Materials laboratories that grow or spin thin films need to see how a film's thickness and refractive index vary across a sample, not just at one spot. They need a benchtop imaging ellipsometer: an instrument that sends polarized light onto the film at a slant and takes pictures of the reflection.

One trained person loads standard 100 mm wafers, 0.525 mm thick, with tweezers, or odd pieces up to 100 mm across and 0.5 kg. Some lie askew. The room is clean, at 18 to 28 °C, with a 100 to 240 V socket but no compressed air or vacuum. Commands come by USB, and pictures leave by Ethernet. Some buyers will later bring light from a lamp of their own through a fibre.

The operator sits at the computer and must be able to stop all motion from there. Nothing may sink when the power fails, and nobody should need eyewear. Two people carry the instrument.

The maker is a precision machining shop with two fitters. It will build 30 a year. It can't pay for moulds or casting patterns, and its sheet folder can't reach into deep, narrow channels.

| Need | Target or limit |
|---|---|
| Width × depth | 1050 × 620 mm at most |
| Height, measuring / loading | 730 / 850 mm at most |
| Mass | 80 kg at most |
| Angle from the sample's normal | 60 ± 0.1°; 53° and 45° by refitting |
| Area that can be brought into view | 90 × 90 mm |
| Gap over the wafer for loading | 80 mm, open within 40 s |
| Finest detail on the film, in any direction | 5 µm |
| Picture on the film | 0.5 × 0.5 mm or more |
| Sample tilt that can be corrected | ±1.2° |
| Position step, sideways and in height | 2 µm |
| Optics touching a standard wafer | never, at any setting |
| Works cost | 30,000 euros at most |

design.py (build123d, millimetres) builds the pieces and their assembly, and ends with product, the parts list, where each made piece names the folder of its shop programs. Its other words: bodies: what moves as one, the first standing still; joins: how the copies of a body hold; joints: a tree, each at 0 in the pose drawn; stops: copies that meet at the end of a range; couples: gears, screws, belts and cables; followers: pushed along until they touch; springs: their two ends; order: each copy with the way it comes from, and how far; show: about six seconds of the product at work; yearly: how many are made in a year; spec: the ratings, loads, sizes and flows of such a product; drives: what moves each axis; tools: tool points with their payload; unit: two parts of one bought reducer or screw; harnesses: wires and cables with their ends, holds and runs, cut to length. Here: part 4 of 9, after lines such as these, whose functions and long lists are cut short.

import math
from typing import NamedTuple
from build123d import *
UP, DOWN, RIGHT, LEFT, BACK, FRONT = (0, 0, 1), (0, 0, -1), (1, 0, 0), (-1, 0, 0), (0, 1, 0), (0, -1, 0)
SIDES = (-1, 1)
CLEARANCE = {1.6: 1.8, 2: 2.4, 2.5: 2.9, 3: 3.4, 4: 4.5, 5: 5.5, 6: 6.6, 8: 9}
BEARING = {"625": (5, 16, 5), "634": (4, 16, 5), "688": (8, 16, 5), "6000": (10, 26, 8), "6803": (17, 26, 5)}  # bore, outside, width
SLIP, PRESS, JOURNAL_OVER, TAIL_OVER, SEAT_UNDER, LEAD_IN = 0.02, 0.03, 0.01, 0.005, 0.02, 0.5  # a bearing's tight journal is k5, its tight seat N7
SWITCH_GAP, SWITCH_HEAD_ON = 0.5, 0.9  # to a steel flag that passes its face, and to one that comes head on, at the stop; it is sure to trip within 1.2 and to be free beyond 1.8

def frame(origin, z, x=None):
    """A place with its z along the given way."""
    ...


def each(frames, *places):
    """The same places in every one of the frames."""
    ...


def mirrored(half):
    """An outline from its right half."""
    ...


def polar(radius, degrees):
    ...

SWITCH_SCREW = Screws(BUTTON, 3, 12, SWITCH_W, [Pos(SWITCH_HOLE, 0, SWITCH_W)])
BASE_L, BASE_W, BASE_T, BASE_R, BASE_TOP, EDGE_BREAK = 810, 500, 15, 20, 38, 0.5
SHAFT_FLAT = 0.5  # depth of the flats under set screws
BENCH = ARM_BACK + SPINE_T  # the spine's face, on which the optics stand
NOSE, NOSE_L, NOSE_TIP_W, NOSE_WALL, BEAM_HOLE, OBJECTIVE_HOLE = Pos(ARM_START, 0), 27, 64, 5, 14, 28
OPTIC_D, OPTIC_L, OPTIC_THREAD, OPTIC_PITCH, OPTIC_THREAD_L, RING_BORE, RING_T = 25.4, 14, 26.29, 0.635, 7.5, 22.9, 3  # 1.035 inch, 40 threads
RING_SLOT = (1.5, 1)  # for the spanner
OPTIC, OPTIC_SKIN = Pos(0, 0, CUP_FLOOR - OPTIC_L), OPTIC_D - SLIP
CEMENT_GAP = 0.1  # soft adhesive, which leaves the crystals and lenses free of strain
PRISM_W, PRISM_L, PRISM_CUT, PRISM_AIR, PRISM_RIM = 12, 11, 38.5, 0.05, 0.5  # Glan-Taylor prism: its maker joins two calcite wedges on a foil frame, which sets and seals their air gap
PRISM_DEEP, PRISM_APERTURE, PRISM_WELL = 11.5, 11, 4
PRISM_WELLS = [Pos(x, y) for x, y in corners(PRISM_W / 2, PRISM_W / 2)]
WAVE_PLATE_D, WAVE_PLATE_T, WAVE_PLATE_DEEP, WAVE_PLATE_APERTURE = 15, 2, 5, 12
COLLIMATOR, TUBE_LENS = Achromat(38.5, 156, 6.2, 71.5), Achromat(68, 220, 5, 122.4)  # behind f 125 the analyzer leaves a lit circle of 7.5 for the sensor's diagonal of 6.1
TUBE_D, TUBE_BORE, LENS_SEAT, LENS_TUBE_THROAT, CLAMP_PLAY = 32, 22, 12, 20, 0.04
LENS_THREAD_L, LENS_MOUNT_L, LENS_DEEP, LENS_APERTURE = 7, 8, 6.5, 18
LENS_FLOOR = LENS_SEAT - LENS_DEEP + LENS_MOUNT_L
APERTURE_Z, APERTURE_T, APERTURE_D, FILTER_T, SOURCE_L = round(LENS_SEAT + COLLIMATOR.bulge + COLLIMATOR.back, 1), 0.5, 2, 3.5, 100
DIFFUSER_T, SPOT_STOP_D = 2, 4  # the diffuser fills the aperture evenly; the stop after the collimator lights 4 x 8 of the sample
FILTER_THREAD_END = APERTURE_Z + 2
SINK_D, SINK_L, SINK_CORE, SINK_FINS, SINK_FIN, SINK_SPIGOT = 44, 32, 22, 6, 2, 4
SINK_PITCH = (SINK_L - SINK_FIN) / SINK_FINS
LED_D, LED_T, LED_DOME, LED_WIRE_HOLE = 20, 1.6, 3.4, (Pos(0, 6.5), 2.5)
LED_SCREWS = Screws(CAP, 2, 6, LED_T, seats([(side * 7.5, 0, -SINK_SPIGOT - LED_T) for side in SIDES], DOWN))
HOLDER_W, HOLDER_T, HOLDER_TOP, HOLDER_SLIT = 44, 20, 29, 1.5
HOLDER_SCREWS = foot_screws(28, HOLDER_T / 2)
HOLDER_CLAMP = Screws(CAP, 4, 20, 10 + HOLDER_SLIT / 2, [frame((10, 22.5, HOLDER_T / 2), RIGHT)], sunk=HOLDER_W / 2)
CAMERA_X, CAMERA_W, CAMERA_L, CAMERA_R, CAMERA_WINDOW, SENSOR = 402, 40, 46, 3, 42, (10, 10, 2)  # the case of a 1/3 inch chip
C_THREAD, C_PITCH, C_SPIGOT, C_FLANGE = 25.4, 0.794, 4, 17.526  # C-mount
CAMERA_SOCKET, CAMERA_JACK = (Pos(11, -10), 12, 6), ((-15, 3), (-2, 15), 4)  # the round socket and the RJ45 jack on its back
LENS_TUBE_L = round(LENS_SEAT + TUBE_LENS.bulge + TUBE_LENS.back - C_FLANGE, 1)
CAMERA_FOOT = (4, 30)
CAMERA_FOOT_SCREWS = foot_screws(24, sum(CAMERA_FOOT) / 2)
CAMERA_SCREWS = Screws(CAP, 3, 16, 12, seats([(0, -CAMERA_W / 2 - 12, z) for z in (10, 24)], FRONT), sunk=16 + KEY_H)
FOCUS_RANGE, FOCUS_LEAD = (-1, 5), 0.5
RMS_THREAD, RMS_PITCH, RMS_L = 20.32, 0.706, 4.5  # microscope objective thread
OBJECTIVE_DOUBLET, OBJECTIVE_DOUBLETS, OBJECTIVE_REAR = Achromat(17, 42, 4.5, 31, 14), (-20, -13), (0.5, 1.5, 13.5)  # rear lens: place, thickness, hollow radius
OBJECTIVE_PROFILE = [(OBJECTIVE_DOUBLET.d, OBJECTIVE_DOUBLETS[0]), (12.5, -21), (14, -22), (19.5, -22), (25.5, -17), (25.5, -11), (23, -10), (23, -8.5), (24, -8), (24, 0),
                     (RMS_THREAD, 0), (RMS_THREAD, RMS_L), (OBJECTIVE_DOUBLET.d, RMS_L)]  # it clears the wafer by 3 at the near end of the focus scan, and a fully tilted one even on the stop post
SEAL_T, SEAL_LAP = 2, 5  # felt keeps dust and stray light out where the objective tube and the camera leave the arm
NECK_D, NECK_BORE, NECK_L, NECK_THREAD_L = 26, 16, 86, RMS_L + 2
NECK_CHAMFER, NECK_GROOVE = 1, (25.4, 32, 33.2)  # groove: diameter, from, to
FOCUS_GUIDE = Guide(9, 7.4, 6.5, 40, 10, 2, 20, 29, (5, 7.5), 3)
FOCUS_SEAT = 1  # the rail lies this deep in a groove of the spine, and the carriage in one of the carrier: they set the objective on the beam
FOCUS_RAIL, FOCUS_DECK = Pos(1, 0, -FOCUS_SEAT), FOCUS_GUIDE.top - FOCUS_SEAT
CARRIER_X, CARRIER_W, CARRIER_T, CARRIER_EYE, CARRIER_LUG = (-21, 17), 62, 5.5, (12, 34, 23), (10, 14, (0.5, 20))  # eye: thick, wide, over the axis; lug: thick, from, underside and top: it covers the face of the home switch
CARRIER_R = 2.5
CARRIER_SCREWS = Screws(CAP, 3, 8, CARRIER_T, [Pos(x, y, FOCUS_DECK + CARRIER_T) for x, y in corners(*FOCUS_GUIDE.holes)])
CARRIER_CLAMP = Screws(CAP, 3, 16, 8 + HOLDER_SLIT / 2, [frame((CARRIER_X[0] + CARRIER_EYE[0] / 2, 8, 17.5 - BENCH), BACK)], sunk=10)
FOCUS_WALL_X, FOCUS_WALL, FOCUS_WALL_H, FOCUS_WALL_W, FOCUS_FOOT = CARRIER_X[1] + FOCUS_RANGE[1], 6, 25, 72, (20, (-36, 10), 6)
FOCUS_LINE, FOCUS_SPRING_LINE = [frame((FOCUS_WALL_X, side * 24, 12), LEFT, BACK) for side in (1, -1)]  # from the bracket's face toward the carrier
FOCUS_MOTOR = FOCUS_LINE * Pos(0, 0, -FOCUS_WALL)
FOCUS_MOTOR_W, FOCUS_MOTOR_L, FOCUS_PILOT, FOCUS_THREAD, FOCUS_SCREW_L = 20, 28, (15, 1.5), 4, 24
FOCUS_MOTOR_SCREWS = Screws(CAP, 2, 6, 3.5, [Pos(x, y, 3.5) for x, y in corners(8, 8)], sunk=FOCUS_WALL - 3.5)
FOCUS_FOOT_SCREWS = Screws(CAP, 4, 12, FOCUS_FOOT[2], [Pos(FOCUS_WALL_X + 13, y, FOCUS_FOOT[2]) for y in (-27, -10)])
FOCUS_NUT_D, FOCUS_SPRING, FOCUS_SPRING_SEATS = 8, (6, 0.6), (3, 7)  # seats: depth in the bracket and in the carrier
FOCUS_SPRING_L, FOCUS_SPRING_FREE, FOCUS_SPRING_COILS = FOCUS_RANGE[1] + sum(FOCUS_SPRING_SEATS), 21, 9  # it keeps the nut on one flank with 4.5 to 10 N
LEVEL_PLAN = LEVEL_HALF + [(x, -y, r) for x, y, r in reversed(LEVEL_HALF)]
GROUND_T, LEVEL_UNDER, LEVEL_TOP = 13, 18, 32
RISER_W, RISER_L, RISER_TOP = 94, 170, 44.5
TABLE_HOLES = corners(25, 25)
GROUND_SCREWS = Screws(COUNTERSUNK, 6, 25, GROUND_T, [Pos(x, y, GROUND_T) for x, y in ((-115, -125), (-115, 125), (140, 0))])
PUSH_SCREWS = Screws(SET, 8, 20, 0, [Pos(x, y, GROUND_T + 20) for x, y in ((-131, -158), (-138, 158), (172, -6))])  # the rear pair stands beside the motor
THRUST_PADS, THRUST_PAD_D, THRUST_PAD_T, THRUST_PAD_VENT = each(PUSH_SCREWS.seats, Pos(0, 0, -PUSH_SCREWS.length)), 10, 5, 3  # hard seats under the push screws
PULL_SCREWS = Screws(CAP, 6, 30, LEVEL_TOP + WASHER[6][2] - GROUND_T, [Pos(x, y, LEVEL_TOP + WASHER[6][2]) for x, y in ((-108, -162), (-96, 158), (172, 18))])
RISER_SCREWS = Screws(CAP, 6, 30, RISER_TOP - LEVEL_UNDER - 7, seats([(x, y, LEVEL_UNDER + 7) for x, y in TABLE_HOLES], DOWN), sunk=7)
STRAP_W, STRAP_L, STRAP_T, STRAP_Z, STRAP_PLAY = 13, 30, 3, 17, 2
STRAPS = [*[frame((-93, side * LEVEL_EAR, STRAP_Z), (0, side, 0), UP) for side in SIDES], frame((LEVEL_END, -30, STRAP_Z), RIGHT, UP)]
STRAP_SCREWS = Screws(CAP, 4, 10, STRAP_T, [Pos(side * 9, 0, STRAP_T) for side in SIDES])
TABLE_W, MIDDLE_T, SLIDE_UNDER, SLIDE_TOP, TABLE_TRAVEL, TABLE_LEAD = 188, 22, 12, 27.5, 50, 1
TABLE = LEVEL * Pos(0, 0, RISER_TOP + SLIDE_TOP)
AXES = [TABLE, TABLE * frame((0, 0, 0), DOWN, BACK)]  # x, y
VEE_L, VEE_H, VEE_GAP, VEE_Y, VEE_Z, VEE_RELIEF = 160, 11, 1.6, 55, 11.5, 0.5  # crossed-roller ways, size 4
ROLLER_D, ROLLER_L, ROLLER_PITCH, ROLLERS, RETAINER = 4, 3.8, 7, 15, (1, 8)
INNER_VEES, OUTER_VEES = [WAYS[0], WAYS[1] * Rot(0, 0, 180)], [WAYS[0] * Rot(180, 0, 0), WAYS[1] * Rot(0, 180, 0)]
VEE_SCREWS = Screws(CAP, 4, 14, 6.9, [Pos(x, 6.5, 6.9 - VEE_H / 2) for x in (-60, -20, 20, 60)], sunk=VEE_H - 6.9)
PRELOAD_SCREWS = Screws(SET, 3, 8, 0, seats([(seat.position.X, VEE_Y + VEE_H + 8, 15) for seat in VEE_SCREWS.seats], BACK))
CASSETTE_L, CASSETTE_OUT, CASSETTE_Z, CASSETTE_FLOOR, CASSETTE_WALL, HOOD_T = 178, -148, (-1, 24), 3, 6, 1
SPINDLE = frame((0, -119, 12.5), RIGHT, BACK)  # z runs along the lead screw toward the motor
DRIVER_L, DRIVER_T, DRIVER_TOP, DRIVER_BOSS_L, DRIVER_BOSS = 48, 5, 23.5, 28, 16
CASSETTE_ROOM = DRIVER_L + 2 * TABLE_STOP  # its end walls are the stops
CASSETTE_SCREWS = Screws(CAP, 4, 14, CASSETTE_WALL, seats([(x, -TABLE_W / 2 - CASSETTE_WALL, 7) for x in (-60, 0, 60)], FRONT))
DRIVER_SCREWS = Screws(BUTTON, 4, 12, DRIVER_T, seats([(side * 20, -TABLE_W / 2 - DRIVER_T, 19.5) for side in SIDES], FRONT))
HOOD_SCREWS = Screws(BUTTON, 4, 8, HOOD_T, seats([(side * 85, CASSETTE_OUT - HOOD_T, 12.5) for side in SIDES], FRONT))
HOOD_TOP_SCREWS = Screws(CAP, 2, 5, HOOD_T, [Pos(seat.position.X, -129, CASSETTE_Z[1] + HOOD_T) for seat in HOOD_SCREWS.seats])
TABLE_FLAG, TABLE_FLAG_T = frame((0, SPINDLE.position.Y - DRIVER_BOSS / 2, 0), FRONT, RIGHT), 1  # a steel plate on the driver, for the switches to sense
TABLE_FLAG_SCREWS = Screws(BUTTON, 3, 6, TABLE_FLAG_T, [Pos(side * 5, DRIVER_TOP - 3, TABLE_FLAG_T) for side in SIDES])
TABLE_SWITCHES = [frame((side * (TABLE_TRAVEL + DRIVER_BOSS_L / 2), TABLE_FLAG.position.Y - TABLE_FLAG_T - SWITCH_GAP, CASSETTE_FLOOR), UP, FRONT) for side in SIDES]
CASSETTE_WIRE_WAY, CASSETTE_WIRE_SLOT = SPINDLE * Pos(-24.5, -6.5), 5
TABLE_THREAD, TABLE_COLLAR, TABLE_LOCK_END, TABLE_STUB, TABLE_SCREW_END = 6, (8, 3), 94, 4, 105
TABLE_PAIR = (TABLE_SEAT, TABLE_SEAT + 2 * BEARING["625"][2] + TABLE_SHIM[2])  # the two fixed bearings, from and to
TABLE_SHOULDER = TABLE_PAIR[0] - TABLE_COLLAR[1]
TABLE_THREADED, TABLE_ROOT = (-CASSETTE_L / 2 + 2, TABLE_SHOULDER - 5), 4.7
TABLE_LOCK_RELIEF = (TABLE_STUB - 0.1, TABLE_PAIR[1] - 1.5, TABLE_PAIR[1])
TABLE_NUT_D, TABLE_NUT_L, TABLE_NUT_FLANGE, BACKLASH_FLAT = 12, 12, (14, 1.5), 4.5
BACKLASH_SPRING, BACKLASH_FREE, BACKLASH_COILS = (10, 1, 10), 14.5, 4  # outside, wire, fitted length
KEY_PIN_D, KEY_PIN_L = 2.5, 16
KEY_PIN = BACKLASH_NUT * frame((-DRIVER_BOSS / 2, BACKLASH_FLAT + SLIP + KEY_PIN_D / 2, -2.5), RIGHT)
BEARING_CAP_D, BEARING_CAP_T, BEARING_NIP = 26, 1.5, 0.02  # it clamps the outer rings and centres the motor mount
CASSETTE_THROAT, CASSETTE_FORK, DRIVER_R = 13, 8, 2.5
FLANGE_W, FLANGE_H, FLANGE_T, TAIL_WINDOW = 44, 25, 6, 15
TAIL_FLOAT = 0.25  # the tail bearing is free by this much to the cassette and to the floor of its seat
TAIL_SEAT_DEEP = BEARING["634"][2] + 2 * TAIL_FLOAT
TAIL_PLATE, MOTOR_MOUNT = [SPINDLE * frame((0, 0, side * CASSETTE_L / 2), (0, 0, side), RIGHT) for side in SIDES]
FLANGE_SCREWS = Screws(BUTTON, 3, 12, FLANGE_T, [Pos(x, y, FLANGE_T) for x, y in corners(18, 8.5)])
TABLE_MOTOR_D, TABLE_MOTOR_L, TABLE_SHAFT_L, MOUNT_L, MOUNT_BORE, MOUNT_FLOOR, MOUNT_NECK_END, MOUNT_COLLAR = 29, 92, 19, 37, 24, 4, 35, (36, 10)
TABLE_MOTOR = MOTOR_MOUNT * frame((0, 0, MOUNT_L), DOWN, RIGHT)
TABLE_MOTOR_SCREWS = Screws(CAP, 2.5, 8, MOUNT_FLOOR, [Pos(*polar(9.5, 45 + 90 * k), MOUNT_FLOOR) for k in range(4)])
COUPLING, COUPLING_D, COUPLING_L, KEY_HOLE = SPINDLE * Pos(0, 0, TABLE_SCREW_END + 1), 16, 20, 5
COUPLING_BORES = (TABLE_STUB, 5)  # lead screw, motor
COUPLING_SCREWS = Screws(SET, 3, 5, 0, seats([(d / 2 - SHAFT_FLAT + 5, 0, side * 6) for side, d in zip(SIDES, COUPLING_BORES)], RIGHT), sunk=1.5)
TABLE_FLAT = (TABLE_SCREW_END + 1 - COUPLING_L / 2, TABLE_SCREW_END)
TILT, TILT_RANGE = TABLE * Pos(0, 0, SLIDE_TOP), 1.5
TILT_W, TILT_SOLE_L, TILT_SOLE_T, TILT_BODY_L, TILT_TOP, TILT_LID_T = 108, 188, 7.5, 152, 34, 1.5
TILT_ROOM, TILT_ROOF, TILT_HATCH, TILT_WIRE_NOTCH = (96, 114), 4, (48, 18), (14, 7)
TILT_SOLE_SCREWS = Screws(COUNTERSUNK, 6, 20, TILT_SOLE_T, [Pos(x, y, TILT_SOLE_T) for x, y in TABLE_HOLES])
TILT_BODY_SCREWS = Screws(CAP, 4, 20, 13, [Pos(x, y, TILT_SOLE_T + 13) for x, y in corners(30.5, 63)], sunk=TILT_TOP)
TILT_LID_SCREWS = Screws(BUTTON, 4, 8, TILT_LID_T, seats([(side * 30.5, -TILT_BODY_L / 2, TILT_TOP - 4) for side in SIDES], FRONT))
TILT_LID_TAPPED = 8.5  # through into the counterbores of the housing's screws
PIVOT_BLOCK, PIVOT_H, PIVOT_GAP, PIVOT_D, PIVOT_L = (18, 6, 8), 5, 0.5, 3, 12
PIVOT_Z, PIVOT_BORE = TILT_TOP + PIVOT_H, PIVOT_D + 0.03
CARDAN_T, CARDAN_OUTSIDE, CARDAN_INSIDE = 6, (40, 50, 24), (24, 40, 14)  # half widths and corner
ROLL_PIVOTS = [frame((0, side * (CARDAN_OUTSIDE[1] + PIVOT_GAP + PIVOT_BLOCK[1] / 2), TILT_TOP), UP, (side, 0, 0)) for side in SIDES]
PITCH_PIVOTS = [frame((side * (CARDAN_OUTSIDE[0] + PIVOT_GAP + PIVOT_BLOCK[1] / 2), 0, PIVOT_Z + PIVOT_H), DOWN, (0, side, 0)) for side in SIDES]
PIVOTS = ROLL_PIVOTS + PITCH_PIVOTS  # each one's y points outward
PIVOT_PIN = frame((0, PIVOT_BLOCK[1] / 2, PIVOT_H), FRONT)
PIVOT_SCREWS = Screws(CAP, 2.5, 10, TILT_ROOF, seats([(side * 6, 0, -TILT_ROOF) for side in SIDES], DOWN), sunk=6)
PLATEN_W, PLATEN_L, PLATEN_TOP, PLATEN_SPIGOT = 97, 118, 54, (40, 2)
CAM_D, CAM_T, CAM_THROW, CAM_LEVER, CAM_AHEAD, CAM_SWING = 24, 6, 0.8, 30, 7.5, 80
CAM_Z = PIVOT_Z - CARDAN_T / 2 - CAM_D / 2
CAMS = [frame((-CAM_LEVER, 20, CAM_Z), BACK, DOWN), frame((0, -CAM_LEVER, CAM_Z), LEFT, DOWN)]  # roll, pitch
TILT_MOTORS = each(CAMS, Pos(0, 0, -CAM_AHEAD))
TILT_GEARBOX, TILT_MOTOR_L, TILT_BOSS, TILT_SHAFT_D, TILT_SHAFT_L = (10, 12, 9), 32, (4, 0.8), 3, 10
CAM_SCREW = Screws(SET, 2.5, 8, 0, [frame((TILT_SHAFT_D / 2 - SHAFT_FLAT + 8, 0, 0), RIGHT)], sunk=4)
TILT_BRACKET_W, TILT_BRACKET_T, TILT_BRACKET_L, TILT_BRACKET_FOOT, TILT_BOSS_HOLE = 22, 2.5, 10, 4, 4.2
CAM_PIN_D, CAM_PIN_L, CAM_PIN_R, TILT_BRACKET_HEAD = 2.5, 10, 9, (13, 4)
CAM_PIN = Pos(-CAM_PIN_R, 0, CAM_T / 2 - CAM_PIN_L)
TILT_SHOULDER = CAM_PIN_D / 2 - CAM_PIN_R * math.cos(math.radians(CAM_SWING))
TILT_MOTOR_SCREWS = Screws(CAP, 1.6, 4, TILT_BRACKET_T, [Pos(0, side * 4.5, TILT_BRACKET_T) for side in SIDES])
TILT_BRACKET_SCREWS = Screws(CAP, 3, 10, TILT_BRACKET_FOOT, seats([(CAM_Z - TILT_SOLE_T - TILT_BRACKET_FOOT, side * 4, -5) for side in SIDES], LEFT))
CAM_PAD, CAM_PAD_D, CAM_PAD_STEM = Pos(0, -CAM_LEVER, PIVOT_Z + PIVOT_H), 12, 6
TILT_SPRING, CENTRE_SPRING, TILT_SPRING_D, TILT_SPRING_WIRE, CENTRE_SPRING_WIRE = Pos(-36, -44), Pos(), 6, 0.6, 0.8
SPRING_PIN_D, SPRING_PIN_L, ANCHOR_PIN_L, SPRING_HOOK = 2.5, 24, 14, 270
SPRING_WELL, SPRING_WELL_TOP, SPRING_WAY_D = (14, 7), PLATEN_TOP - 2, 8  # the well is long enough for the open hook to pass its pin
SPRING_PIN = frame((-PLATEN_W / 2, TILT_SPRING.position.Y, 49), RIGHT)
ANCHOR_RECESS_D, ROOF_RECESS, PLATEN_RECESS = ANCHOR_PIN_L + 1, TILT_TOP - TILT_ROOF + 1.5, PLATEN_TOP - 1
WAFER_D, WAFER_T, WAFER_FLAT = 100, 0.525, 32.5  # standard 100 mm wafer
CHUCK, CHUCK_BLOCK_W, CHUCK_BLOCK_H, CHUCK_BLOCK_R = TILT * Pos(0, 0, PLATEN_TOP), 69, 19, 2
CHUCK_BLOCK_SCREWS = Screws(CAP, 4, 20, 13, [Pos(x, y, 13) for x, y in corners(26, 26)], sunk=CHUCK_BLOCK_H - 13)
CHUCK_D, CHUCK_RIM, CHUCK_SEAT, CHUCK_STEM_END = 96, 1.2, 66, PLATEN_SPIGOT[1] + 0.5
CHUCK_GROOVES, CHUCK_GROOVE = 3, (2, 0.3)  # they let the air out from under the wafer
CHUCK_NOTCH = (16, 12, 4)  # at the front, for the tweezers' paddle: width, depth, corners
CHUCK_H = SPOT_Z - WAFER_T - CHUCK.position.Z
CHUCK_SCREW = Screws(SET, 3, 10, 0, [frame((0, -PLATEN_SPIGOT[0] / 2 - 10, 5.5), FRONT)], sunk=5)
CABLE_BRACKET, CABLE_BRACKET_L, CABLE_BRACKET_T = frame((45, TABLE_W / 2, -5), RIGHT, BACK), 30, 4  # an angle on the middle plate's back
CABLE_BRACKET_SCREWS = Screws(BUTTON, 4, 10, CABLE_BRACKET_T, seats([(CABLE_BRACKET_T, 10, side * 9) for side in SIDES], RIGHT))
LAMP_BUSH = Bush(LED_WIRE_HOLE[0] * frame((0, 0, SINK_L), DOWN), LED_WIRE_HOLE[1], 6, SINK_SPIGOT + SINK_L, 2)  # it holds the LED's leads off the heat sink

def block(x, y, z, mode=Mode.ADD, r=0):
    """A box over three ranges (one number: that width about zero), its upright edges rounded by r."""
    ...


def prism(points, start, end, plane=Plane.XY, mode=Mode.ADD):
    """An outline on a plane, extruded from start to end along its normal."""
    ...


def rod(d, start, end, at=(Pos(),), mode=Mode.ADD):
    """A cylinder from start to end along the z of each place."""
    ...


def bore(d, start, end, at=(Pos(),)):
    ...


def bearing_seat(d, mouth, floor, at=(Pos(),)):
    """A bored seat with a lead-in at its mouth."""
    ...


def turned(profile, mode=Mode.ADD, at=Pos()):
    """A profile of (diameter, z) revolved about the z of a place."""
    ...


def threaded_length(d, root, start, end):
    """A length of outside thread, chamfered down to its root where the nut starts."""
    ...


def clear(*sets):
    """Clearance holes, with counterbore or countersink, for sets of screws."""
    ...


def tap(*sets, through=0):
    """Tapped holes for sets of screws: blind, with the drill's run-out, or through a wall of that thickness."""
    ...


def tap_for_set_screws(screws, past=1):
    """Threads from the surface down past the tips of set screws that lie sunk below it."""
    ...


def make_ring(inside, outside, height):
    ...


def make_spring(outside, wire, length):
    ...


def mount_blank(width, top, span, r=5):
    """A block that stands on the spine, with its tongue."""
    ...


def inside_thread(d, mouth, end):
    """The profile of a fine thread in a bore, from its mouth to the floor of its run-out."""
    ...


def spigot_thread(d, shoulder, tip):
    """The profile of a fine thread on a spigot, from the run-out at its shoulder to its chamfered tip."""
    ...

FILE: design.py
def optic_sleeve(length, *inside):
    """A sleeve for an optic seat; inside is its bore, from the front at z = 0 to the back."""
    turned([*inside, (OPTIC_SKIN - 2 * LEAD_IN, length), (OPTIC_SKIN, length - LEAD_IN), (OPTIC_SKIN, 0)])


def make_prism_holder():
    with BuildPart() as holder:
        optic_sleeve(OPTIC_L, (PRISM_APERTURE, 0), (PRISM_APERTURE, OPTIC_L))
        block(PRISM_W + CEMENT_GAP, PRISM_W + CEMENT_GAP, (0, PRISM_DEEP), Mode.SUBTRACT)
        bore(PRISM_WELL, 0, PRISM_DEEP, PRISM_WELLS)  # they free the prism's corners and take the adhesive
    return holder.part


def make_prism_wedge():
    half, rise = PRISM_W / 2, PRISM_W / 2 * math.tan(math.radians(PRISM_CUT))
    with BuildPart() as wedge:
        prism([(-half, PRISM_L / 2), (half, PRISM_L / 2), (half, PRISM_AIR / 2 + rise), (-half, PRISM_AIR / 2 - rise)], -half, half, Plane.YZ)
    return wedge.part


def make_prism_spacer():
    half, rise = PRISM_W / 2, PRISM_W / 2 * math.tan(math.radians(PRISM_CUT))
    with BuildPart() as spacer:
        prism([(side * half, side * (rise + face * PRISM_AIR / 2)) for side in SIDES for face in SIDES], -half, half, Plane.YZ)
        block(PRISM_W - 2 * PRISM_RIM, PRISM_W - 2 * PRISM_RIM, PRISM_L, Mode.SUBTRACT)
    return spacer.part


def make_wave_plate_holder():
    seat = WAVE_PLATE_D + CEMENT_GAP
    with BuildPart() as holder:
        optic_sleeve(OPTIC_L, (seat + 2 * LEAD_IN, 0), (seat, LEAD_IN), (seat, WAVE_PLATE_DEEP), (WAVE_PLATE_APERTURE, WAVE_PLATE_DEEP), (WAVE_PLATE_APERTURE, OPTIC_L))
    return holder.part


def make_lens_mount():
    seat = COLLIMATOR.d + CEMENT_GAP
    with BuildPart() as mount:
        optic_sleeve(LENS_MOUNT_L, (seat + 2 * LEAD_IN, 0), (seat, LEAD_IN), (seat, LENS_DEEP), (LENS_APERTURE, LENS_DEEP), (LENS_APERTURE, LENS_MOUNT_L))
    return mount.part


def make_optic_ring():
    with BuildPart() as ring:
        rod(OPTIC_THREAD, 0, RING_T)
        bore(RING_BORE, 0, RING_T)
        block(OPTIC_THREAD + 1, RING_SLOT[0], (RING_T - RING_SLOT[1], RING_T), Mode.SUBTRACT)
    return ring.part


def make_achromat(lens):
    """The flint's edge lies on z = 0 and the crown looks toward +z."""
    rim, top = lens.d / 2, lens.thick - lens.bulge
    with BuildPart() as glass:
        with BuildSketch(Plane.XZ):
            with BuildLine():
                RadiusArc((0, top), (rim, lens.height(lens.d)), lens.crown)
                Line((rim, lens.height(lens.d)), (rim, 0))
                RadiusArc((rim, 0), (0, -lens.bulge), lens.flint)
                Line((0, -lens.bulge), (0, top))
            make_face()
        revolve(axis=Axis.Z)
    return glass.part


def lens_mouth():
    """The front of a lens tube, from its skin in to its bore: chamfer, thread for the ring, seat of the lens mount."""
    skin = TUBE_D - CLAMP_PLAY
    return [(skin, LEAD_IN), (skin - 2 * LEAD_IN, 0), *inside_thread(OPTIC_THREAD, 0, LENS_THREAD_L), (OPTIC_D, LENS_THREAD_L), (OPTIC_D, LENS_FLOOR), (TUBE_BORE, LENS_FLOOR)]


def make_source_tube():
    with BuildPart() as tube:
        turned([*lens_mouth(), (TUBE_BORE, APERTURE_Z), (OPTIC_D + 0.1, APERTURE_Z), (OPTIC_D + 0.1, FILTER_THREAD_END),
                *reversed(inside_thread(OPTIC_THREAD, SOURCE_L, FILTER_THREAD_END)), (TUBE_D - CLAMP_PLAY, SOURCE_L)])
    return tube.part


def make_lens_tube():
    end = LENS_TUBE_L + C_SPIGOT
    with BuildPart() as tube:
        turned([*lens_mouth(), (TUBE_BORE, 2 * LENS_SEAT), (LENS_TUBE_THROAT, 2 * LENS_SEAT), (LENS_TUBE_THROAT, end),
                *reversed(spigot_thread(C_THREAD, LENS_TUBE_L, end)), (TUBE_D - CLAMP_PLAY, LENS_TUBE_L)])
    return tube.part


def make_field_aperture():
    return make_ring(APERTURE_D, OPTIC_D, APERTURE_T)


def make_spot_stop():
    return make_ring(SPOT_STOP_D, OPTIC_D, APERTURE_T)


def make_heat_sink():
    with BuildPart() as sink:
        turned([(0, 0), *spigot_thread(OPTIC_THREAD, 0, -SINK_SPIGOT), (0, -SINK_SPIGOT)])
        rod(SINK_CORE, 0, SINK_L)
        rod(SINK_D, 0, SINK_FIN, [Pos(0, 0, k * SINK_PITCH) for k in range(SINK_FINS + 1)])
        bore(LAMP_BUSH.hole, 0, LAMP_BUSH.length, [LAMP_BUSH.place])
        tap(LED_SCREWS)
    return sink.part

def make_led():
    with BuildPart() as led:
        rod(LED_D, -LED_T, 0)
        turned([(0, -LED_T), (LED_DOME, -LED_T), (LED_DOME, -LED_T - 2, 1.5), (0, -LED_T - 2)])
        bore(LED_WIRE_HOLE[1], -LED_T, 0, [LED_WIRE_HOLE[0]])
        clear(LED_SCREWS.within(Pos(0, 0, -SINK_SPIGOT)))
    return led.part


def make_tube_holder():
    with BuildPart() as holder:
        mount_blank(HOLDER_W, HOLDER_TOP, (0, HOLDER_T))
        bore(TUBE_D, 0, HOLDER_T)
        block(HOLDER_SLIT, (0, HOLDER_TOP), (0, HOLDER_T), Mode.SUBTRACT)
        clear(HOLDER_CLAMP)
        tap(HOLDER_CLAMP, HOLDER_SCREWS)
    return holder.part


def make_camera():
    (socket, socket_d, socket_h), (jack_x, jack_y, jack_h) = CAMERA_SOCKET, CAMERA_JACK
    with BuildPart() as camera:
        block(CAMERA_W, CAMERA_W, (0, CAMERA_L), r=CAMERA_R)
        bore(C_THREAD, 0, C_SPIGOT + 1)
        bore(C_THREAD - 5, 0, C_FLANGE + SENSOR[2])
        rod(socket_d, CAMERA_L, CAMERA_L + socket_h, [socket])
        bore(socket_d - 4, CAMERA_L, CAMERA_L + socket_h, [socket])
        block(jack_x, jack_y, (CAMERA_L, CAMERA_L + jack_h), r=2)
        block((jack_x[0] + 3, jack_x[1] - 3), (jack_y[0] + 3, jack_y[1] - 3), (CAMERA_L - 10, CAMERA_L + jack_h), Mode.SUBTRACT)
        tap(CAMERA_SCREWS)
    return camera.part


def make_camera_sensor():
    width, height, thick = SENSOR
    with BuildPart() as sensor:
        block(width, height, (0, thick), r=0.5)
    return sensor.part


def make_camera_bracket():
    with BuildPart() as bracket:
        mount_blank(CAMERA_W, -CAMERA_W / 2, CAMERA_FOOT, r=0)
        clear(CAMERA_SCREWS)
        tap(CAMERA_FOOT_SCREWS)
    return bracket.part


def make_objective():
    with BuildPart() as objective:
        turned(OBJECTIVE_PROFILE)
    return objective.part


def make_objective_rear_lens():
    _, thick, hollow = OBJECTIVE_REAR
    with BuildPart() as glass:
        rod(OBJECTIVE_DOUBLET.d, 0, hollow)
        with Locations((0, 0, thick + hollow)):
            Sphere(hollow, rotation=(90, 0, 0), mode=Mode.SUBTRACT)
    return glass.part


def make_nose_seal():
    return make_ring(NECK_D, OBJECTIVE_HOLE + 2 * SEAL_LAP, SEAL_T)


def make_camera_seal():
    with BuildPart() as seal:
        block(CAMERA_WINDOW + 2 * SEAL_LAP, CAMERA_WINDOW + 2 * SEAL_LAP, (0, SEAL_T), r=SEAL_LAP)
        block(CAMERA_W, CAMERA_W, (0, SEAL_T), Mode.SUBTRACT, r=CAMERA_R)
    return seal.part


def make_objective_tube():
    skin, (groove, start, end) = NECK_D - CLAMP_PLAY, NECK_GROOVE
    with BuildPart() as tube:
        turned([(skin, NECK_CHAMFER), (skin - 2 * NECK_CHAMFER, 0), *inside_thread(RMS_THREAD, 0, NECK_THREAD_L), (NECK_BORE, NECK_THREAD_L), (NECK_BORE, NECK_L),
                (skin - 2 * LEAD_IN, NECK_L), (skin, NECK_L - LEAD_IN), (skin, end), (groove, end), (groove, start), (skin, start)])
    return tube.part


def make_focus_carrier():
    (front, back), (eye_t, eye_w, eye_top), (lug_t, lug_from, lug_span) = CARRIER_X, CARRIER_EYE, CARRIER_LUG
    deck, gap = FOCUS_DECK, FOCUS_RANGE[1]
    with BuildPart() as carrier:
        half = [(front, eye_w / 2), (back - lug_t, eye_w / 2, CARRIER_R), (back - lug_t, CARRIER_W / 2), (back, CARRIER_W / 2)]
        prism(half + [(x, -y, *r) for x, y, *r in reversed(half)], deck - FOCUS_SEAT, deck + CARRIER_T)
        block(CARRIER_X, FOCUS_GUIDE.car_w + SLIP, (deck - FOCUS_SEAT, deck), Mode.SUBTRACT)
        block((front, front + eye_t), eye_w, (deck, eye_top - BENCH))
        for side in SIDES:
            block((back - lug_t, back), (side * lug_from, side * CARRIER_W / 2), lug_span)
        bore(NECK_D, 0, eye_t, [frame((front, 0, -BENCH), RIGHT)])
        block((front, front + eye_t), HOLDER_SLIT, (-BENCH, eye_top - BENCH), Mode.SUBTRACT)
        bore(FOCUS_NUT_D, gap, gap + lug_t, [FOCUS_LINE])
        bore(FOCUS_SPRING[0] + 0.5, gap, gap + FOCUS_SPRING_SEATS[1], [FOCUS_SPRING_LINE])
        clear(CARRIER_SCREWS, CARRIER_CLAMP)
        tap(CARRIER_CLAMP)
    return carrier.part


def make_focus_nut():
    with BuildPart() as nut:
        rod(FOCUS_NUT_D + PRESS, 0, CARRIER_LUG[0])
        chamfer(nut.edges().filter_by(GeomType.CIRCLE), EDGE_BREAK)
        bore(FOCUS_THREAD, 0, CARRIER_LUG[0])
    return nut.part


def make_focus_spring():
    return make_spring(*FOCUS_SPRING, FOCUS_SPRING_L)


def make_focus_bracket():
    foot_l, foot_y, foot_t = FOCUS_FOOT
    with BuildPart() as bracket:
        block((FOCUS_WALL_X, FOCUS_WALL_X + FOCUS_WALL), FOCUS_WALL_W, (0, FOCUS_WALL_H))
        block((FOCUS_WALL_X, FOCUS_WALL_X + foot_l), foot_y, (0, foot_t))
        bore(FOCUS_PILOT[0], 0, FOCUS_PILOT[1] + 0.5, [FOCUS_MOTOR])
        bore(FOCUS_THREAD + 2, 0, FOCUS_WALL, [FOCUS_MOTOR])
        bore(FOCUS_SPRING[0] + 0.5, 0, -FOCUS_SPRING_SEATS[0], [FOCUS_SPRING_LINE])
        clear(FOCUS_MOTOR_SCREWS.on(FOCUS_MOTOR), FOCUS_FOOT_SCREWS)
    return bracket.part


def make_focus_motor():
    with BuildPart() as motor:
        block(FOCUS_MOTOR_W, FOCUS_MOTOR_W, (-FOCUS_MOTOR_L, 0), r=1)
        rod(FOCUS_PILOT[0] - 0.04, 0, FOCUS_PILOT[1])
        bore(FOCUS_THREAD + 0.06, FOCUS_PILOT[1], -FOCUS_MOTOR_L / 2)
        tap(FOCUS_MOTOR_SCREWS)
    return motor.part


# ---- Levelling base and cross table

def make_ground_plate():
    with BuildPart() as plate:
        prism(LEVEL_PLAN, 0, GROUND_T)
        bore(THRUST_PAD_D, 0, -THRUST_PAD_T, THRUST_PADS)
        bore(THRUST_PAD_VENT, 0, -GROUND_T, THRUST_PADS)
        clear(GROUND_SCREWS)
        tap(PULL_SCREWS, through=GROUND_T)
        tap(STRAP_SCREWS.on(*STRAPS))
    return plate.part


def make_thrust_pad():
    with BuildPart() as pad:
        rod(THRUST_PAD_D + PRESS, 0, -THRUST_PAD_T)
        chamfer(pad.edges().sort_by(Axis.Z)[0], LEAD_IN)
    return pad.part


def make_levelling_plate():
    with BuildPart() as plate:
        prism(LEVEL_PLAN, LEVEL_UNDER, LEVEL_TOP)
        clear(PULL_SCREWS, RISER_SCREWS)
        tap(STRAP_SCREWS.on(*STRAPS))
        tap_for_set_screws(PUSH_SCREWS)
    return plate.part


def make_locking_strap():
    low, high = STRAP_SCREWS.seats
    with BuildPart() as strap:
        with BuildSketch():
            RectangleRounded(STRAP_L, STRAP_W, 1)
            with Locations((low.position.X, 0)):
                Circle(CLEARANCE[STRAP_SCREWS.d] / 2, mode=Mode.SUBTRACT)
            with Locations((high.position.X, 0)):
                SlotCenterToCenter(STRAP_PLAY, CLEARANCE[STRAP_SCREWS.d], mode=Mode.SUBTRACT)
        extrude(amount=STRAP_T)
    return strap.part


def make_table_riser():
    with BuildPart() as riser:
        block(RISER_W, RISER_L, (LEVEL_TOP, RISER_TOP), r=1)
        clear(RISER_SCREWS)
    return riser.part


def way_grooves(vees):
    """Grooves in which these rails find a seat and a shoulder, and their partners run clear."""
    for vee in vees:
        near, far, seat = VEE_H, -VEE_H - VEE_RELIEF, -VEE_H / 2
        groove = [(near, VEE_H), (near, seat), (0, seat), (0, seat - VEE_RELIEF), (far, seat - VEE_RELIEF), (far, VEE_H)]
        prism(groove, -TABLE_W / 2, TABLE_W / 2, Plane(vee * Plane.YZ.location), Mode.SUBTRACT)
    tap(VEE_SCREWS.on(*vees))


def make_middle_plate():
    both = each([TABLE.inverse()], *AXES)
    with BuildPart() as plate:
        block(TABLE_W, TABLE_W, MIDDLE_T, r=1)
        way_grooves(each(both, *INNER_VEES))
        tap(CASSETTE_SCREWS.on(*both), CABLE_BRACKET_SCREWS.on(CABLE_BRACKET))
    return plate.part


def make_slide_plate():
    with BuildPart() as plate:
        block(TABLE_W, TABLE_W, (SLIDE_UNDER, SLIDE_TOP), r=1)
        way_grooves(OUTER_VEES)
        bore(RISER_SCREWS.d, SLIDE_UNDER, SLIDE_TOP, [Pos(x, y) for x, y in TABLE_HOLES])
        bore(CLEARANCE[PRELOAD_SCREWS.d], 0, TABLE_W / 2, PRELOAD_SCREWS.seats)
        tap_for_set_screws(PRELOAD_SCREWS)
        tap(DRIVER_SCREWS)
    return plate.part


def make_vee_rail():
    with BuildPart() as rail:
        block(VEE_L, (VEE_GAP / 2, VEE_H), VEE_H)
        prism([polar((ROLLER_D + SLIP) / math.sqrt(2), 90 * k) for k in range(4)], -VEE_L, VEE_L, Plane.YZ, Mode.SUBTRACT)
        clear(VEE_SCREWS)
    return rail.part


def make_roller_retainer():
    with BuildPart() as retainer:
        block(ROLLERS * ROLLER_PITCH, *RETAINER)
        rod(ROLLER_D, -ROLLER_L / 2, ROLLER_L / 2, [Pos((k - ROLLERS // 2) * ROLLER_PITCH, 0) * Rot(45 + 90 * k, 0, 0) for k in range(ROLLERS)])
    return retainer.part


def make_drive_cassette():
    side, top, out = -TABLE_W / 2, CASSETTE_Z[1], SPINDLE.position.Y
    with BuildPart() as cassette:
        block(CASSETTE_L, (CASSETTE_OUT, side), CASSETTE_Z)
        chamfer(cassette.edges().filter_by(Axis.X).group_by(Axis.Z)[-1].sort_by(Axis.Y)[0], HOOD_T)
        block(CASSETTE_ROOM, (CASSETTE_OUT, side - CASSETTE_WALL), (CASSETTE_FLOOR, top), Mode.SUBTRACT, r=6.5)
        block(CASSETTE_ROOM, (CASSETTE_OUT, out), (CASSETTE_FLOOR, top), Mode.SUBTRACT)
        block(CASSETTE_ROOM, (out, side), (MIDDLE_T / 2, top), Mode.SUBTRACT)
        block(CASSETTE_L, (side - VEE_RELIEF, side), (MIDDLE_T / 2, top), Mode.SUBTRACT)
        with BuildSketch(Plane(SPINDLE * Pos(0, FLANGE_H / 2))):
            SlotCenterToCenter(FLANGE_H, CASSETTE_FORK, rotation=90)  # the lead screw is laid in from above
        extrude(amount=-CASSETTE_L / 2, mode=Mode.SUBTRACT)
        bore(CASSETTE_THROAT, CASSETTE_ROOM / 2, CASSETTE_L / 2, [SPINDLE])
        bearing_seat(BEARING["625"][1], CASSETTE_L / 2, TABLE_PAIR[0], [SPINDLE])
        with BuildSketch(Plane(CASSETTE_WIRE_WAY * Pos(-CASSETTE_WIRE_SLOT, 0))):
            SlotCenterToCenter(2 * CASSETTE_WIRE_SLOT, CASSETTE_WIRE_SLOT)  # the switches' leads are laid in before the hood shuts it
        extrude(amount=CASSETTE_L / 2, mode=Mode.SUBTRACT)
        clear(CASSETTE_SCREWS)
        tap(HOOD_SCREWS, HOOD_TOP_SCREWS, FLANGE_SCREWS.on(TAIL_PLATE, MOTOR_MOUNT))
        tap(SWITCH_SCREW.on(*TABLE_SWITCHES), through=CASSETTE_FLOOR - CASSETTE_Z[0])
    return cassette.part


def make_cassette_hood():
    (low, top), out, edge, t = CASSETTE_Z, CASSETTE_OUT, -TABLE_W / 2 - VEE_RELIEF, HOOD_T
    with BuildPart() as hood:
        prism([(out - t, low), (out - t, top + t, 2 * t), (edge, top + t), (edge, top), (out, top, t), (out, low)], -CASSETTE_L / 2, CASSETTE_L / 2, Plane.YZ)
        clear(HOOD_SCREWS, HOOD_TOP_SCREWS)
    return hood.part


def make_table_driver():
    side, (_, out, high) = -TABLE_W / 2, SPINDLE.position
    plan = [(DRIVER_L / 2, side), (DRIVER_L / 2, side - DRIVER_T), (DRIVER_BOSS_L / 2, side - DRIVER_T, DRIVER_R), (DRIVER_BOSS_L / 2, out - DRIVER_BOSS / 2)]
    with BuildPart() as driver:
        prism(mirrored(plan), SLIDE_UNDER, DRIVER_TOP)
        block(DRIVER_BOSS_L, (out - DRIVER_BOSS / 2, out + DRIVER_BOSS / 2), (high - DRIVER_BOSS / 2, DRIVER_TOP))
        bore(TABLE_NUT_D, -DRIVER_BOSS_L / 2, DRIVER_BOSS_L / 2, [SPINDLE])
        bore(KEY_PIN_D - SEAT_UNDER, 0, KEY_PIN_L + 1, [KEY_PIN])
        clear(DRIVER_SCREWS)
        tap(TABLE_FLAG_SCREWS.on(TABLE_FLAG))
    return driver.part


def make_table_nut():
    flange_d, flange_t = TABLE_NUT_FLANGE
    with BuildPart() as nut:
        rod(TABLE_NUT_D + PRESS, -TABLE_NUT_L, 0)
        chamfer(nut.edges().sort_by(Axis.Z)[0], LEAD_IN)
        rod(flange_d, 0, flange_t)
        bore(TABLE_THREAD, -TABLE_NUT_L, flange_t)
    return nut.part


def make_backlash_nut():
    with BuildPart() as nut:
        rod(TABLE_NUT_D - 2 * SLIP, -TABLE_NUT_L, 0)
        chamfer(nut.edges().filter_by(GeomType.CIRCLE), LEAD_IN)
        bore(TABLE_THREAD, -TABLE_NUT_L, 0)
        block(TABLE_NUT_D, (BACKLASH_FLAT, TABLE_NUT_D), (-TABLE_NUT_L, 0), Mode.SUBTRACT)
    return nut.part


def make_backlash_spring():
    return make_spring(*BACKLASH_SPRING)


def make_table_screw():
    """The collar and the lock nut clamp the two bearings at the motor's end; the tail bearing is pressed on and floats in its plate."""
    journal, (tail, _, width), (neck, neck_start, neck_end) = BEARING["625"][0], BEARING["634"], TABLE_LOCK_RELIEF
    shoulder = -CASSETTE_L / 2 - TAIL_FLOAT
    with BuildPart() as part:
        rod(tail + TAIL_OVER, shoulder - width, shoulder)
        rod(TABLE_ROOT, shoulder, TABLE_THREADED[0])
        threaded_length(TABLE_THREAD, TABLE_ROOT, TABLE_THREADED[0], TABLE_SHOULDER)
        rod(journal, TABLE_SHOULDER, neck_start)
        rod(neck, neck_start, neck_end)
        threaded_length(journal, TABLE_STUB - SLIP, TABLE_LOCK_END, neck_end)
        rod(TABLE_STUB - SLIP, TABLE_LOCK_END, TABLE_SCREW_END)
        ends = part.edges().filter_by(GeomType.CIRCLE).sort_by(Axis.Z)
        chamfer([ends[0], ends[-1]], LEAD_IN)
        block((TABLE_STUB / 2 - SHAFT_FLAT, journal), journal, TABLE_FLAT, Mode.SUBTRACT)
    return part.part


def make_table_collar():
    return make_ring(BEARING["625"][0] + SLIP, *TABLE_COLLAR)


def make_table_flag():
    with BuildPart() as flag:
        block(DRIVER_BOSS_L, (CASSETTE_FLOOR + SWITCH_GAP, DRIVER_TOP), (0, TABLE_FLAG_T), r=EDGE_BREAK)
        clear(TABLE_FLAG_SCREWS)
    return flag.part


def make_bearing_cap():
    with BuildPart() as cap:
        rod(BEARING_CAP_D - SLIP, 0, BEARING_CAP_T)
        rod(BEARING["625"][1] - SLIP, TABLE_PAIR[1] - BEARING_NIP - CASSETTE_L / 2, 0)
        bore(CASSETTE_THROAT, -BEARING_CAP_T, BEARING_CAP_T)
    return cap.part


def make_tail_plate():
    with BuildPart() as plate:
        block(FLANGE_W, FLANGE_H, (0, FLANGE_T), r=1)
        bearing_seat(BEARING["634"][1], 0, TAIL_SEAT_DEEP)
        bore(TAIL_WINDOW, 0, FLANGE_T)
        clear(FLANGE_SCREWS)
    return plate.part


def make_motor_mount():
    collar_d, collar_l = MOUNT_COLLAR
    with BuildPart() as mount:
        with BuildSketch() as flange:
            RectangleRounded(FLANGE_W, FLANGE_H, 1)
            Circle(TABLE_MOTOR_D / 2)
            fillet(flange.vertices().filter_by(lambda corner: abs(corner.X) < FLANGE_H / 2), 6)
        extrude(amount=FLANGE_T)
        rod(TABLE_MOTOR_D, 0, MOUNT_L)
        rod(collar_d, MOUNT_NECK_END, MOUNT_L + collar_l)
        bore(MOUNT_BORE, 0, MOUNT_L - MOUNT_FLOOR)
        bore(MOUNT_BORE / 2, 0, MOUNT_L)
        bore(BEARING_CAP_D, 0, BEARING_CAP_T)
        bore(TABLE_MOTOR_D + 0.05, MOUNT_L, MOUNT_L + collar_l)
        bore(KEY_HOLE, 0, TABLE_MOTOR_D, COUPLING_SCREWS.on(COUPLING).within(MOTOR_MOUNT).seats[1:])  # for the coupling's key
        clear(FLANGE_SCREWS, TABLE_MOTOR_SCREWS.on(TABLE_MOTOR).within(MOTOR_MOUNT))
    return mount.part


def make_table_motor():
    with BuildPart() as motor:
        rod(TABLE_MOTOR_D, -TABLE_MOTOR_L, 0)
        chamfer(motor.edges().sort_by(Axis.Z)[0], 1)
        bore(BEARING["625"][0] + 0.06, 0, -TABLE_SHAFT_L)
        tap(TABLE_MOTOR_SCREWS)
    return motor.part


def make_coupling():
    with BuildPart() as coupling:
        rod(COUPLING_D, -COUPLING_L / 2, COUPLING_L / 2)
        for side, d in zip(SIDES, COUPLING_BORES):
            bore(d, 0, side * COUPLING_L / 2)
            block((-side * COUPLING_D / 3, side * COUPLING_D), COUPLING_D + 1, (side * 0.4, side * 0.9), Mode.SUBTRACT)
        tap_for_set_screws(COUPLING_SCREWS)
    return coupling.part


# ---- Tilt unit and chuck

def make_tilt_sole():
    with BuildPart() as sole:
        block(TILT_W, TILT_SOLE_L, (0, TILT_SOLE_T), r=1)
        clear(TILT_SOLE_SCREWS)
        tap(TILT_BODY_SCREWS, TILT_BRACKET_SCREWS.on(*TILT_MOTORS), through=TILT_SOLE_T)
    return sole.part


def make_tilt_housing():
    with BuildPart() as housing:
        block(TILT_W, (TILT_LID_T - TILT_BODY_L / 2, TILT_BODY_L / 2), (TILT_SOLE_T, TILT_TOP))
        block(*TILT_ROOM, (0, TILT_TOP - TILT_ROOF), Mode.SUBTRACT, r=6)
        for (width, height), side in zip((TILT_HATCH, TILT_WIRE_NOTCH), SIDES):
            block(width, (0, side * TILT_BODY_L), (0, TILT_SOLE_T + height), Mode.SUBTRACT)
        with BuildSketch(Plane.XY.offset(TILT_TOP)):
            for window, turn in zip(each(CAMS, Pos(0, 0, (CAM_T - CAM_PIN_L) / 2)), (0, 90)):
                with Locations((window.position.X, window.position.Y)):
                    RectangleRounded(CAM_D + 4, CAM_PIN_L + 2, 3, rotation=turn)
        extrude(amount=-TILT_ROOF, mode=Mode.SUBTRACT)
        bore(SPRING_WAY_D, 0, TILT_TOP, [TILT_SPRING, CENTRE_SPRING])
        bore(ANCHOR_RECESS_D, 0, ROOF_RECESS, [TILT_SPRING, CENTRE_SPRING])
        clear(TILT_BODY_SCREWS, PIVOT_SCREWS.on(*ROLL_PIVOTS))
        tap(TILT_LID_SCREWS, through=TILT_LID_TAPPED)
    return housing.part


def make_tilt_lid():
    with BuildPart() as lid:
        block(TILT_W, (-TILT_BODY_L / 2, TILT_LID_T - TILT_BODY_L / 2), (TILT_SOLE_T, TILT_TOP))
        clear(TILT_LID_SCREWS)
    return lid.part


def make_tilt_bracket():
    floor, (head_w, head_h) = CAM_Z - TILT_SOLE_T, TILT_BRACKET_HEAD
    half = [(-head_h, head_w / 2, 1), (TILT_SHOULDER, head_w / 2, 2), (TILT_SHOULDER, TILT_BRACKET_W / 2), (floor, TILT_BRACKET_W / 2)]
    with BuildPart() as bracket:
        prism(half + [(x, -y, *r) for x, y, *r in reversed(half)], 0, TILT_BRACKET_T)
        block((floor - TILT_BRACKET_FOOT, floor), TILT_BRACKET_W, (-TILT_BRACKET_L, 0))
        bore(TILT_BOSS_HOLE, 0, TILT_BRACKET_T)
        clear(TILT_MOTOR_SCREWS, TILT_BRACKET_SCREWS)
    return bracket.part


def make_tilt_motor():
    thick, wide, gears = TILT_GEARBOX
    with BuildPart() as motor:
        block(thick, wide, (-gears, 0))
        block(thick, wide, (-TILT_MOTOR_L, -gears), r=3.5)
        rod(TILT_BOSS[0], 0, TILT_BOSS[1])
        bore(TILT_SHAFT_D + 0.06, -gears, TILT_BOSS[1])
        tap(TILT_MOTOR_SCREWS)
    return motor.part


def make_eccentric():
    """Its rim is crowned."""
    with BuildPart() as cam:
        with Locations((0, CAM_THROW)):
            Sphere(CAM_D / 2)
        block(2 * CAM_D, 2 * CAM_D, CAM_T, Mode.INTERSECT)
        bore(TILT_SHAFT_D, -CAM_T / 2, CAM_T / 2)
        bore(CAM_PIN_D - SEAT_UNDER, 0, CAM_PIN_L, [CAM_PIN])
        tap_for_set_screws(CAM_SCREW)
    return cam.part


def make_pivot_block():
    width, thick, height = PIVOT_BLOCK
    with BuildPart() as part:
        block(width, thick, (0, height))
        bore(PIVOT_BORE, 0, thick, [PIVOT_PIN])
        tap(PIVOT_SCREWS, through=height)
    return part.part


def make_cardan_ring():
    with BuildPart() as ring:
        for (x, y, corner), mode in ((CARDAN_OUTSIDE, Mode.ADD), (CARDAN_INSIDE, Mode.SUBTRACT)):
            plan = mirrored([(x - corner, y), (x, y - corner), (x, corner - y), (x - corner, -y)])
            prism([(*point, 5) for point in plan], PIVOT_Z - CARDAN_T / 2, PIVOT_Z + CARDAN_T / 2, mode=mode)
        bore(PIVOT_D - SEAT_UNDER, 0, PIVOT_L + 1, each(PIVOTS, PIVOT_PIN))
    return ring.part

def make_platen():
    (spigot_d, spigot_h), under = PLATEN_SPIGOT, PIVOT_Z + PIVOT_H
    with BuildPart() as platen:
        block(PLATEN_W, PLATEN_L, (under, PLATEN_TOP), r=1)
        rod(spigot_d - 2 * SLIP, PLATEN_TOP, PLATEN_TOP + spigot_h)
        chamfer(platen.edges().sort_by(Axis.Z)[-1], EDGE_BREAK)
        bore(CAM_PAD_STEM, 0, CAM_PAD_STEM + 1, [CAM_PAD])
        with BuildSketch(Plane(TILT_SPRING * Pos(0, 0, under))):
            SlotOverall(*SPRING_WELL, rotation=90)
        extrude(amount=SPRING_WELL_TOP - under, mode=Mode.SUBTRACT)
        bore(SPRING_PIN_D - SEAT_UNDER, 0, SPRING_PIN_L + 1, [SPRING_PIN])
        bore(SPRING_WAY_D, under, PLATEN_TOP, [CENTRE_SPRING])
        bore(ANCHOR_RECESS_D, PLATEN_RECESS, PLATEN_TOP + spigot_h, [CENTRE_SPRING])
        clear(PIVOT_SCREWS.on(*PITCH_PIVOTS))
        tap(CHUCK_BLOCK_SCREWS.on(CHUCK).within(TILT), through=PLATEN_TOP - under)
    return platen.part


def make_cam_pad():
    with BuildPart() as pad:
        rod(CAM_PAD_D, -PIVOT_H - CARDAN_T / 2, 0)
        rod(CAM_PAD_STEM + PRESS, 0, CAM_PAD_STEM)
        chamfer(pad.edges().sort_by(Axis.Z)[-1], EDGE_BREAK)
    return pad.part


def make_hooked_spring(wire, span):
    """A tension spring whose two open hooks hang on cross pins."""
    loop, inside = (TILT_SPRING_D - wire) / 2, TILT_SPRING_D / 2 - wire
    low, high = span[0] + inside, span[1] - inside
    with BuildPart() as spring:
        rod(TILT_SPRING_D, low + inside, high - inside)
        bore(2 * inside, low, high)
        for z, inward in ((low, UP), (high, DOWN)):
            hook = frame((0, 0, z), RIGHT, inward) * Rot(0, 0, 10)
            with BuildSketch(Plane(hook * Location(Plane.XZ))):
                with Locations((loop, 0)):
                    Circle(wire / 2)
            revolve(axis=Axis(hook), revolution_arc=SPRING_HOOK)
            rod(1.2 * wire, -loop, loop, [hook * Pos(loop, 0)])
    return spring.part


def make_chuck_block():
    with BuildPart() as part:
        block(CHUCK_BLOCK_W, CHUCK_BLOCK_W, (0, CHUCK_BLOCK_H), r=CHUCK_BLOCK_R)
        bearing_seat(PLATEN_SPIGOT[0], CHUCK_BLOCK_H, 0)
        clear(CHUCK_BLOCK_SCREWS)
        tap_for_set_screws(CHUCK_SCREW)
    return part.part


def make_chuck():
    stem, (wide, deep) = PLATEN_SPIGOT[0] - 2 * SLIP, CHUCK_GROOVE
    with BuildPart() as chuck:
        turned([(0, CHUCK_STEM_END), (stem - 2 * LEAD_IN, CHUCK_STEM_END), (stem, CHUCK_STEM_END + LEAD_IN), (stem, CHUCK_BLOCK_H), (CHUCK_SEAT, CHUCK_BLOCK_H),
                (CHUCK_D, CHUCK_H - CHUCK_RIM), (CHUCK_D, CHUCK_H), (0, CHUCK_H)])
        with BuildSketch(Plane.XY.offset(CHUCK_H)):
            with PolarLocations(0, CHUCK_GROOVES):
                Rectangle(CHUCK_D + wide, wide)
        extrude(amount=-deep, mode=Mode.SUBTRACT)
        block(CHUCK_NOTCH[0], (-CHUCK_D, CHUCK_NOTCH[1] - CHUCK_D / 2), (CHUCK_BLOCK_H, CHUCK_H), Mode.SUBTRACT, r=CHUCK_NOTCH[2])
    return chuck.part


def make_wafer():
    with BuildPart() as wafer:
        rod(WAFER_D, -WAFER_T, 0)
        block(WAFER_D, (math.sqrt(WAFER_D ** 2 - WAFER_FLAT ** 2) / 2, WAFER_D), (-WAFER_T, 0), Mode.SUBTRACT)
    return wafer.part
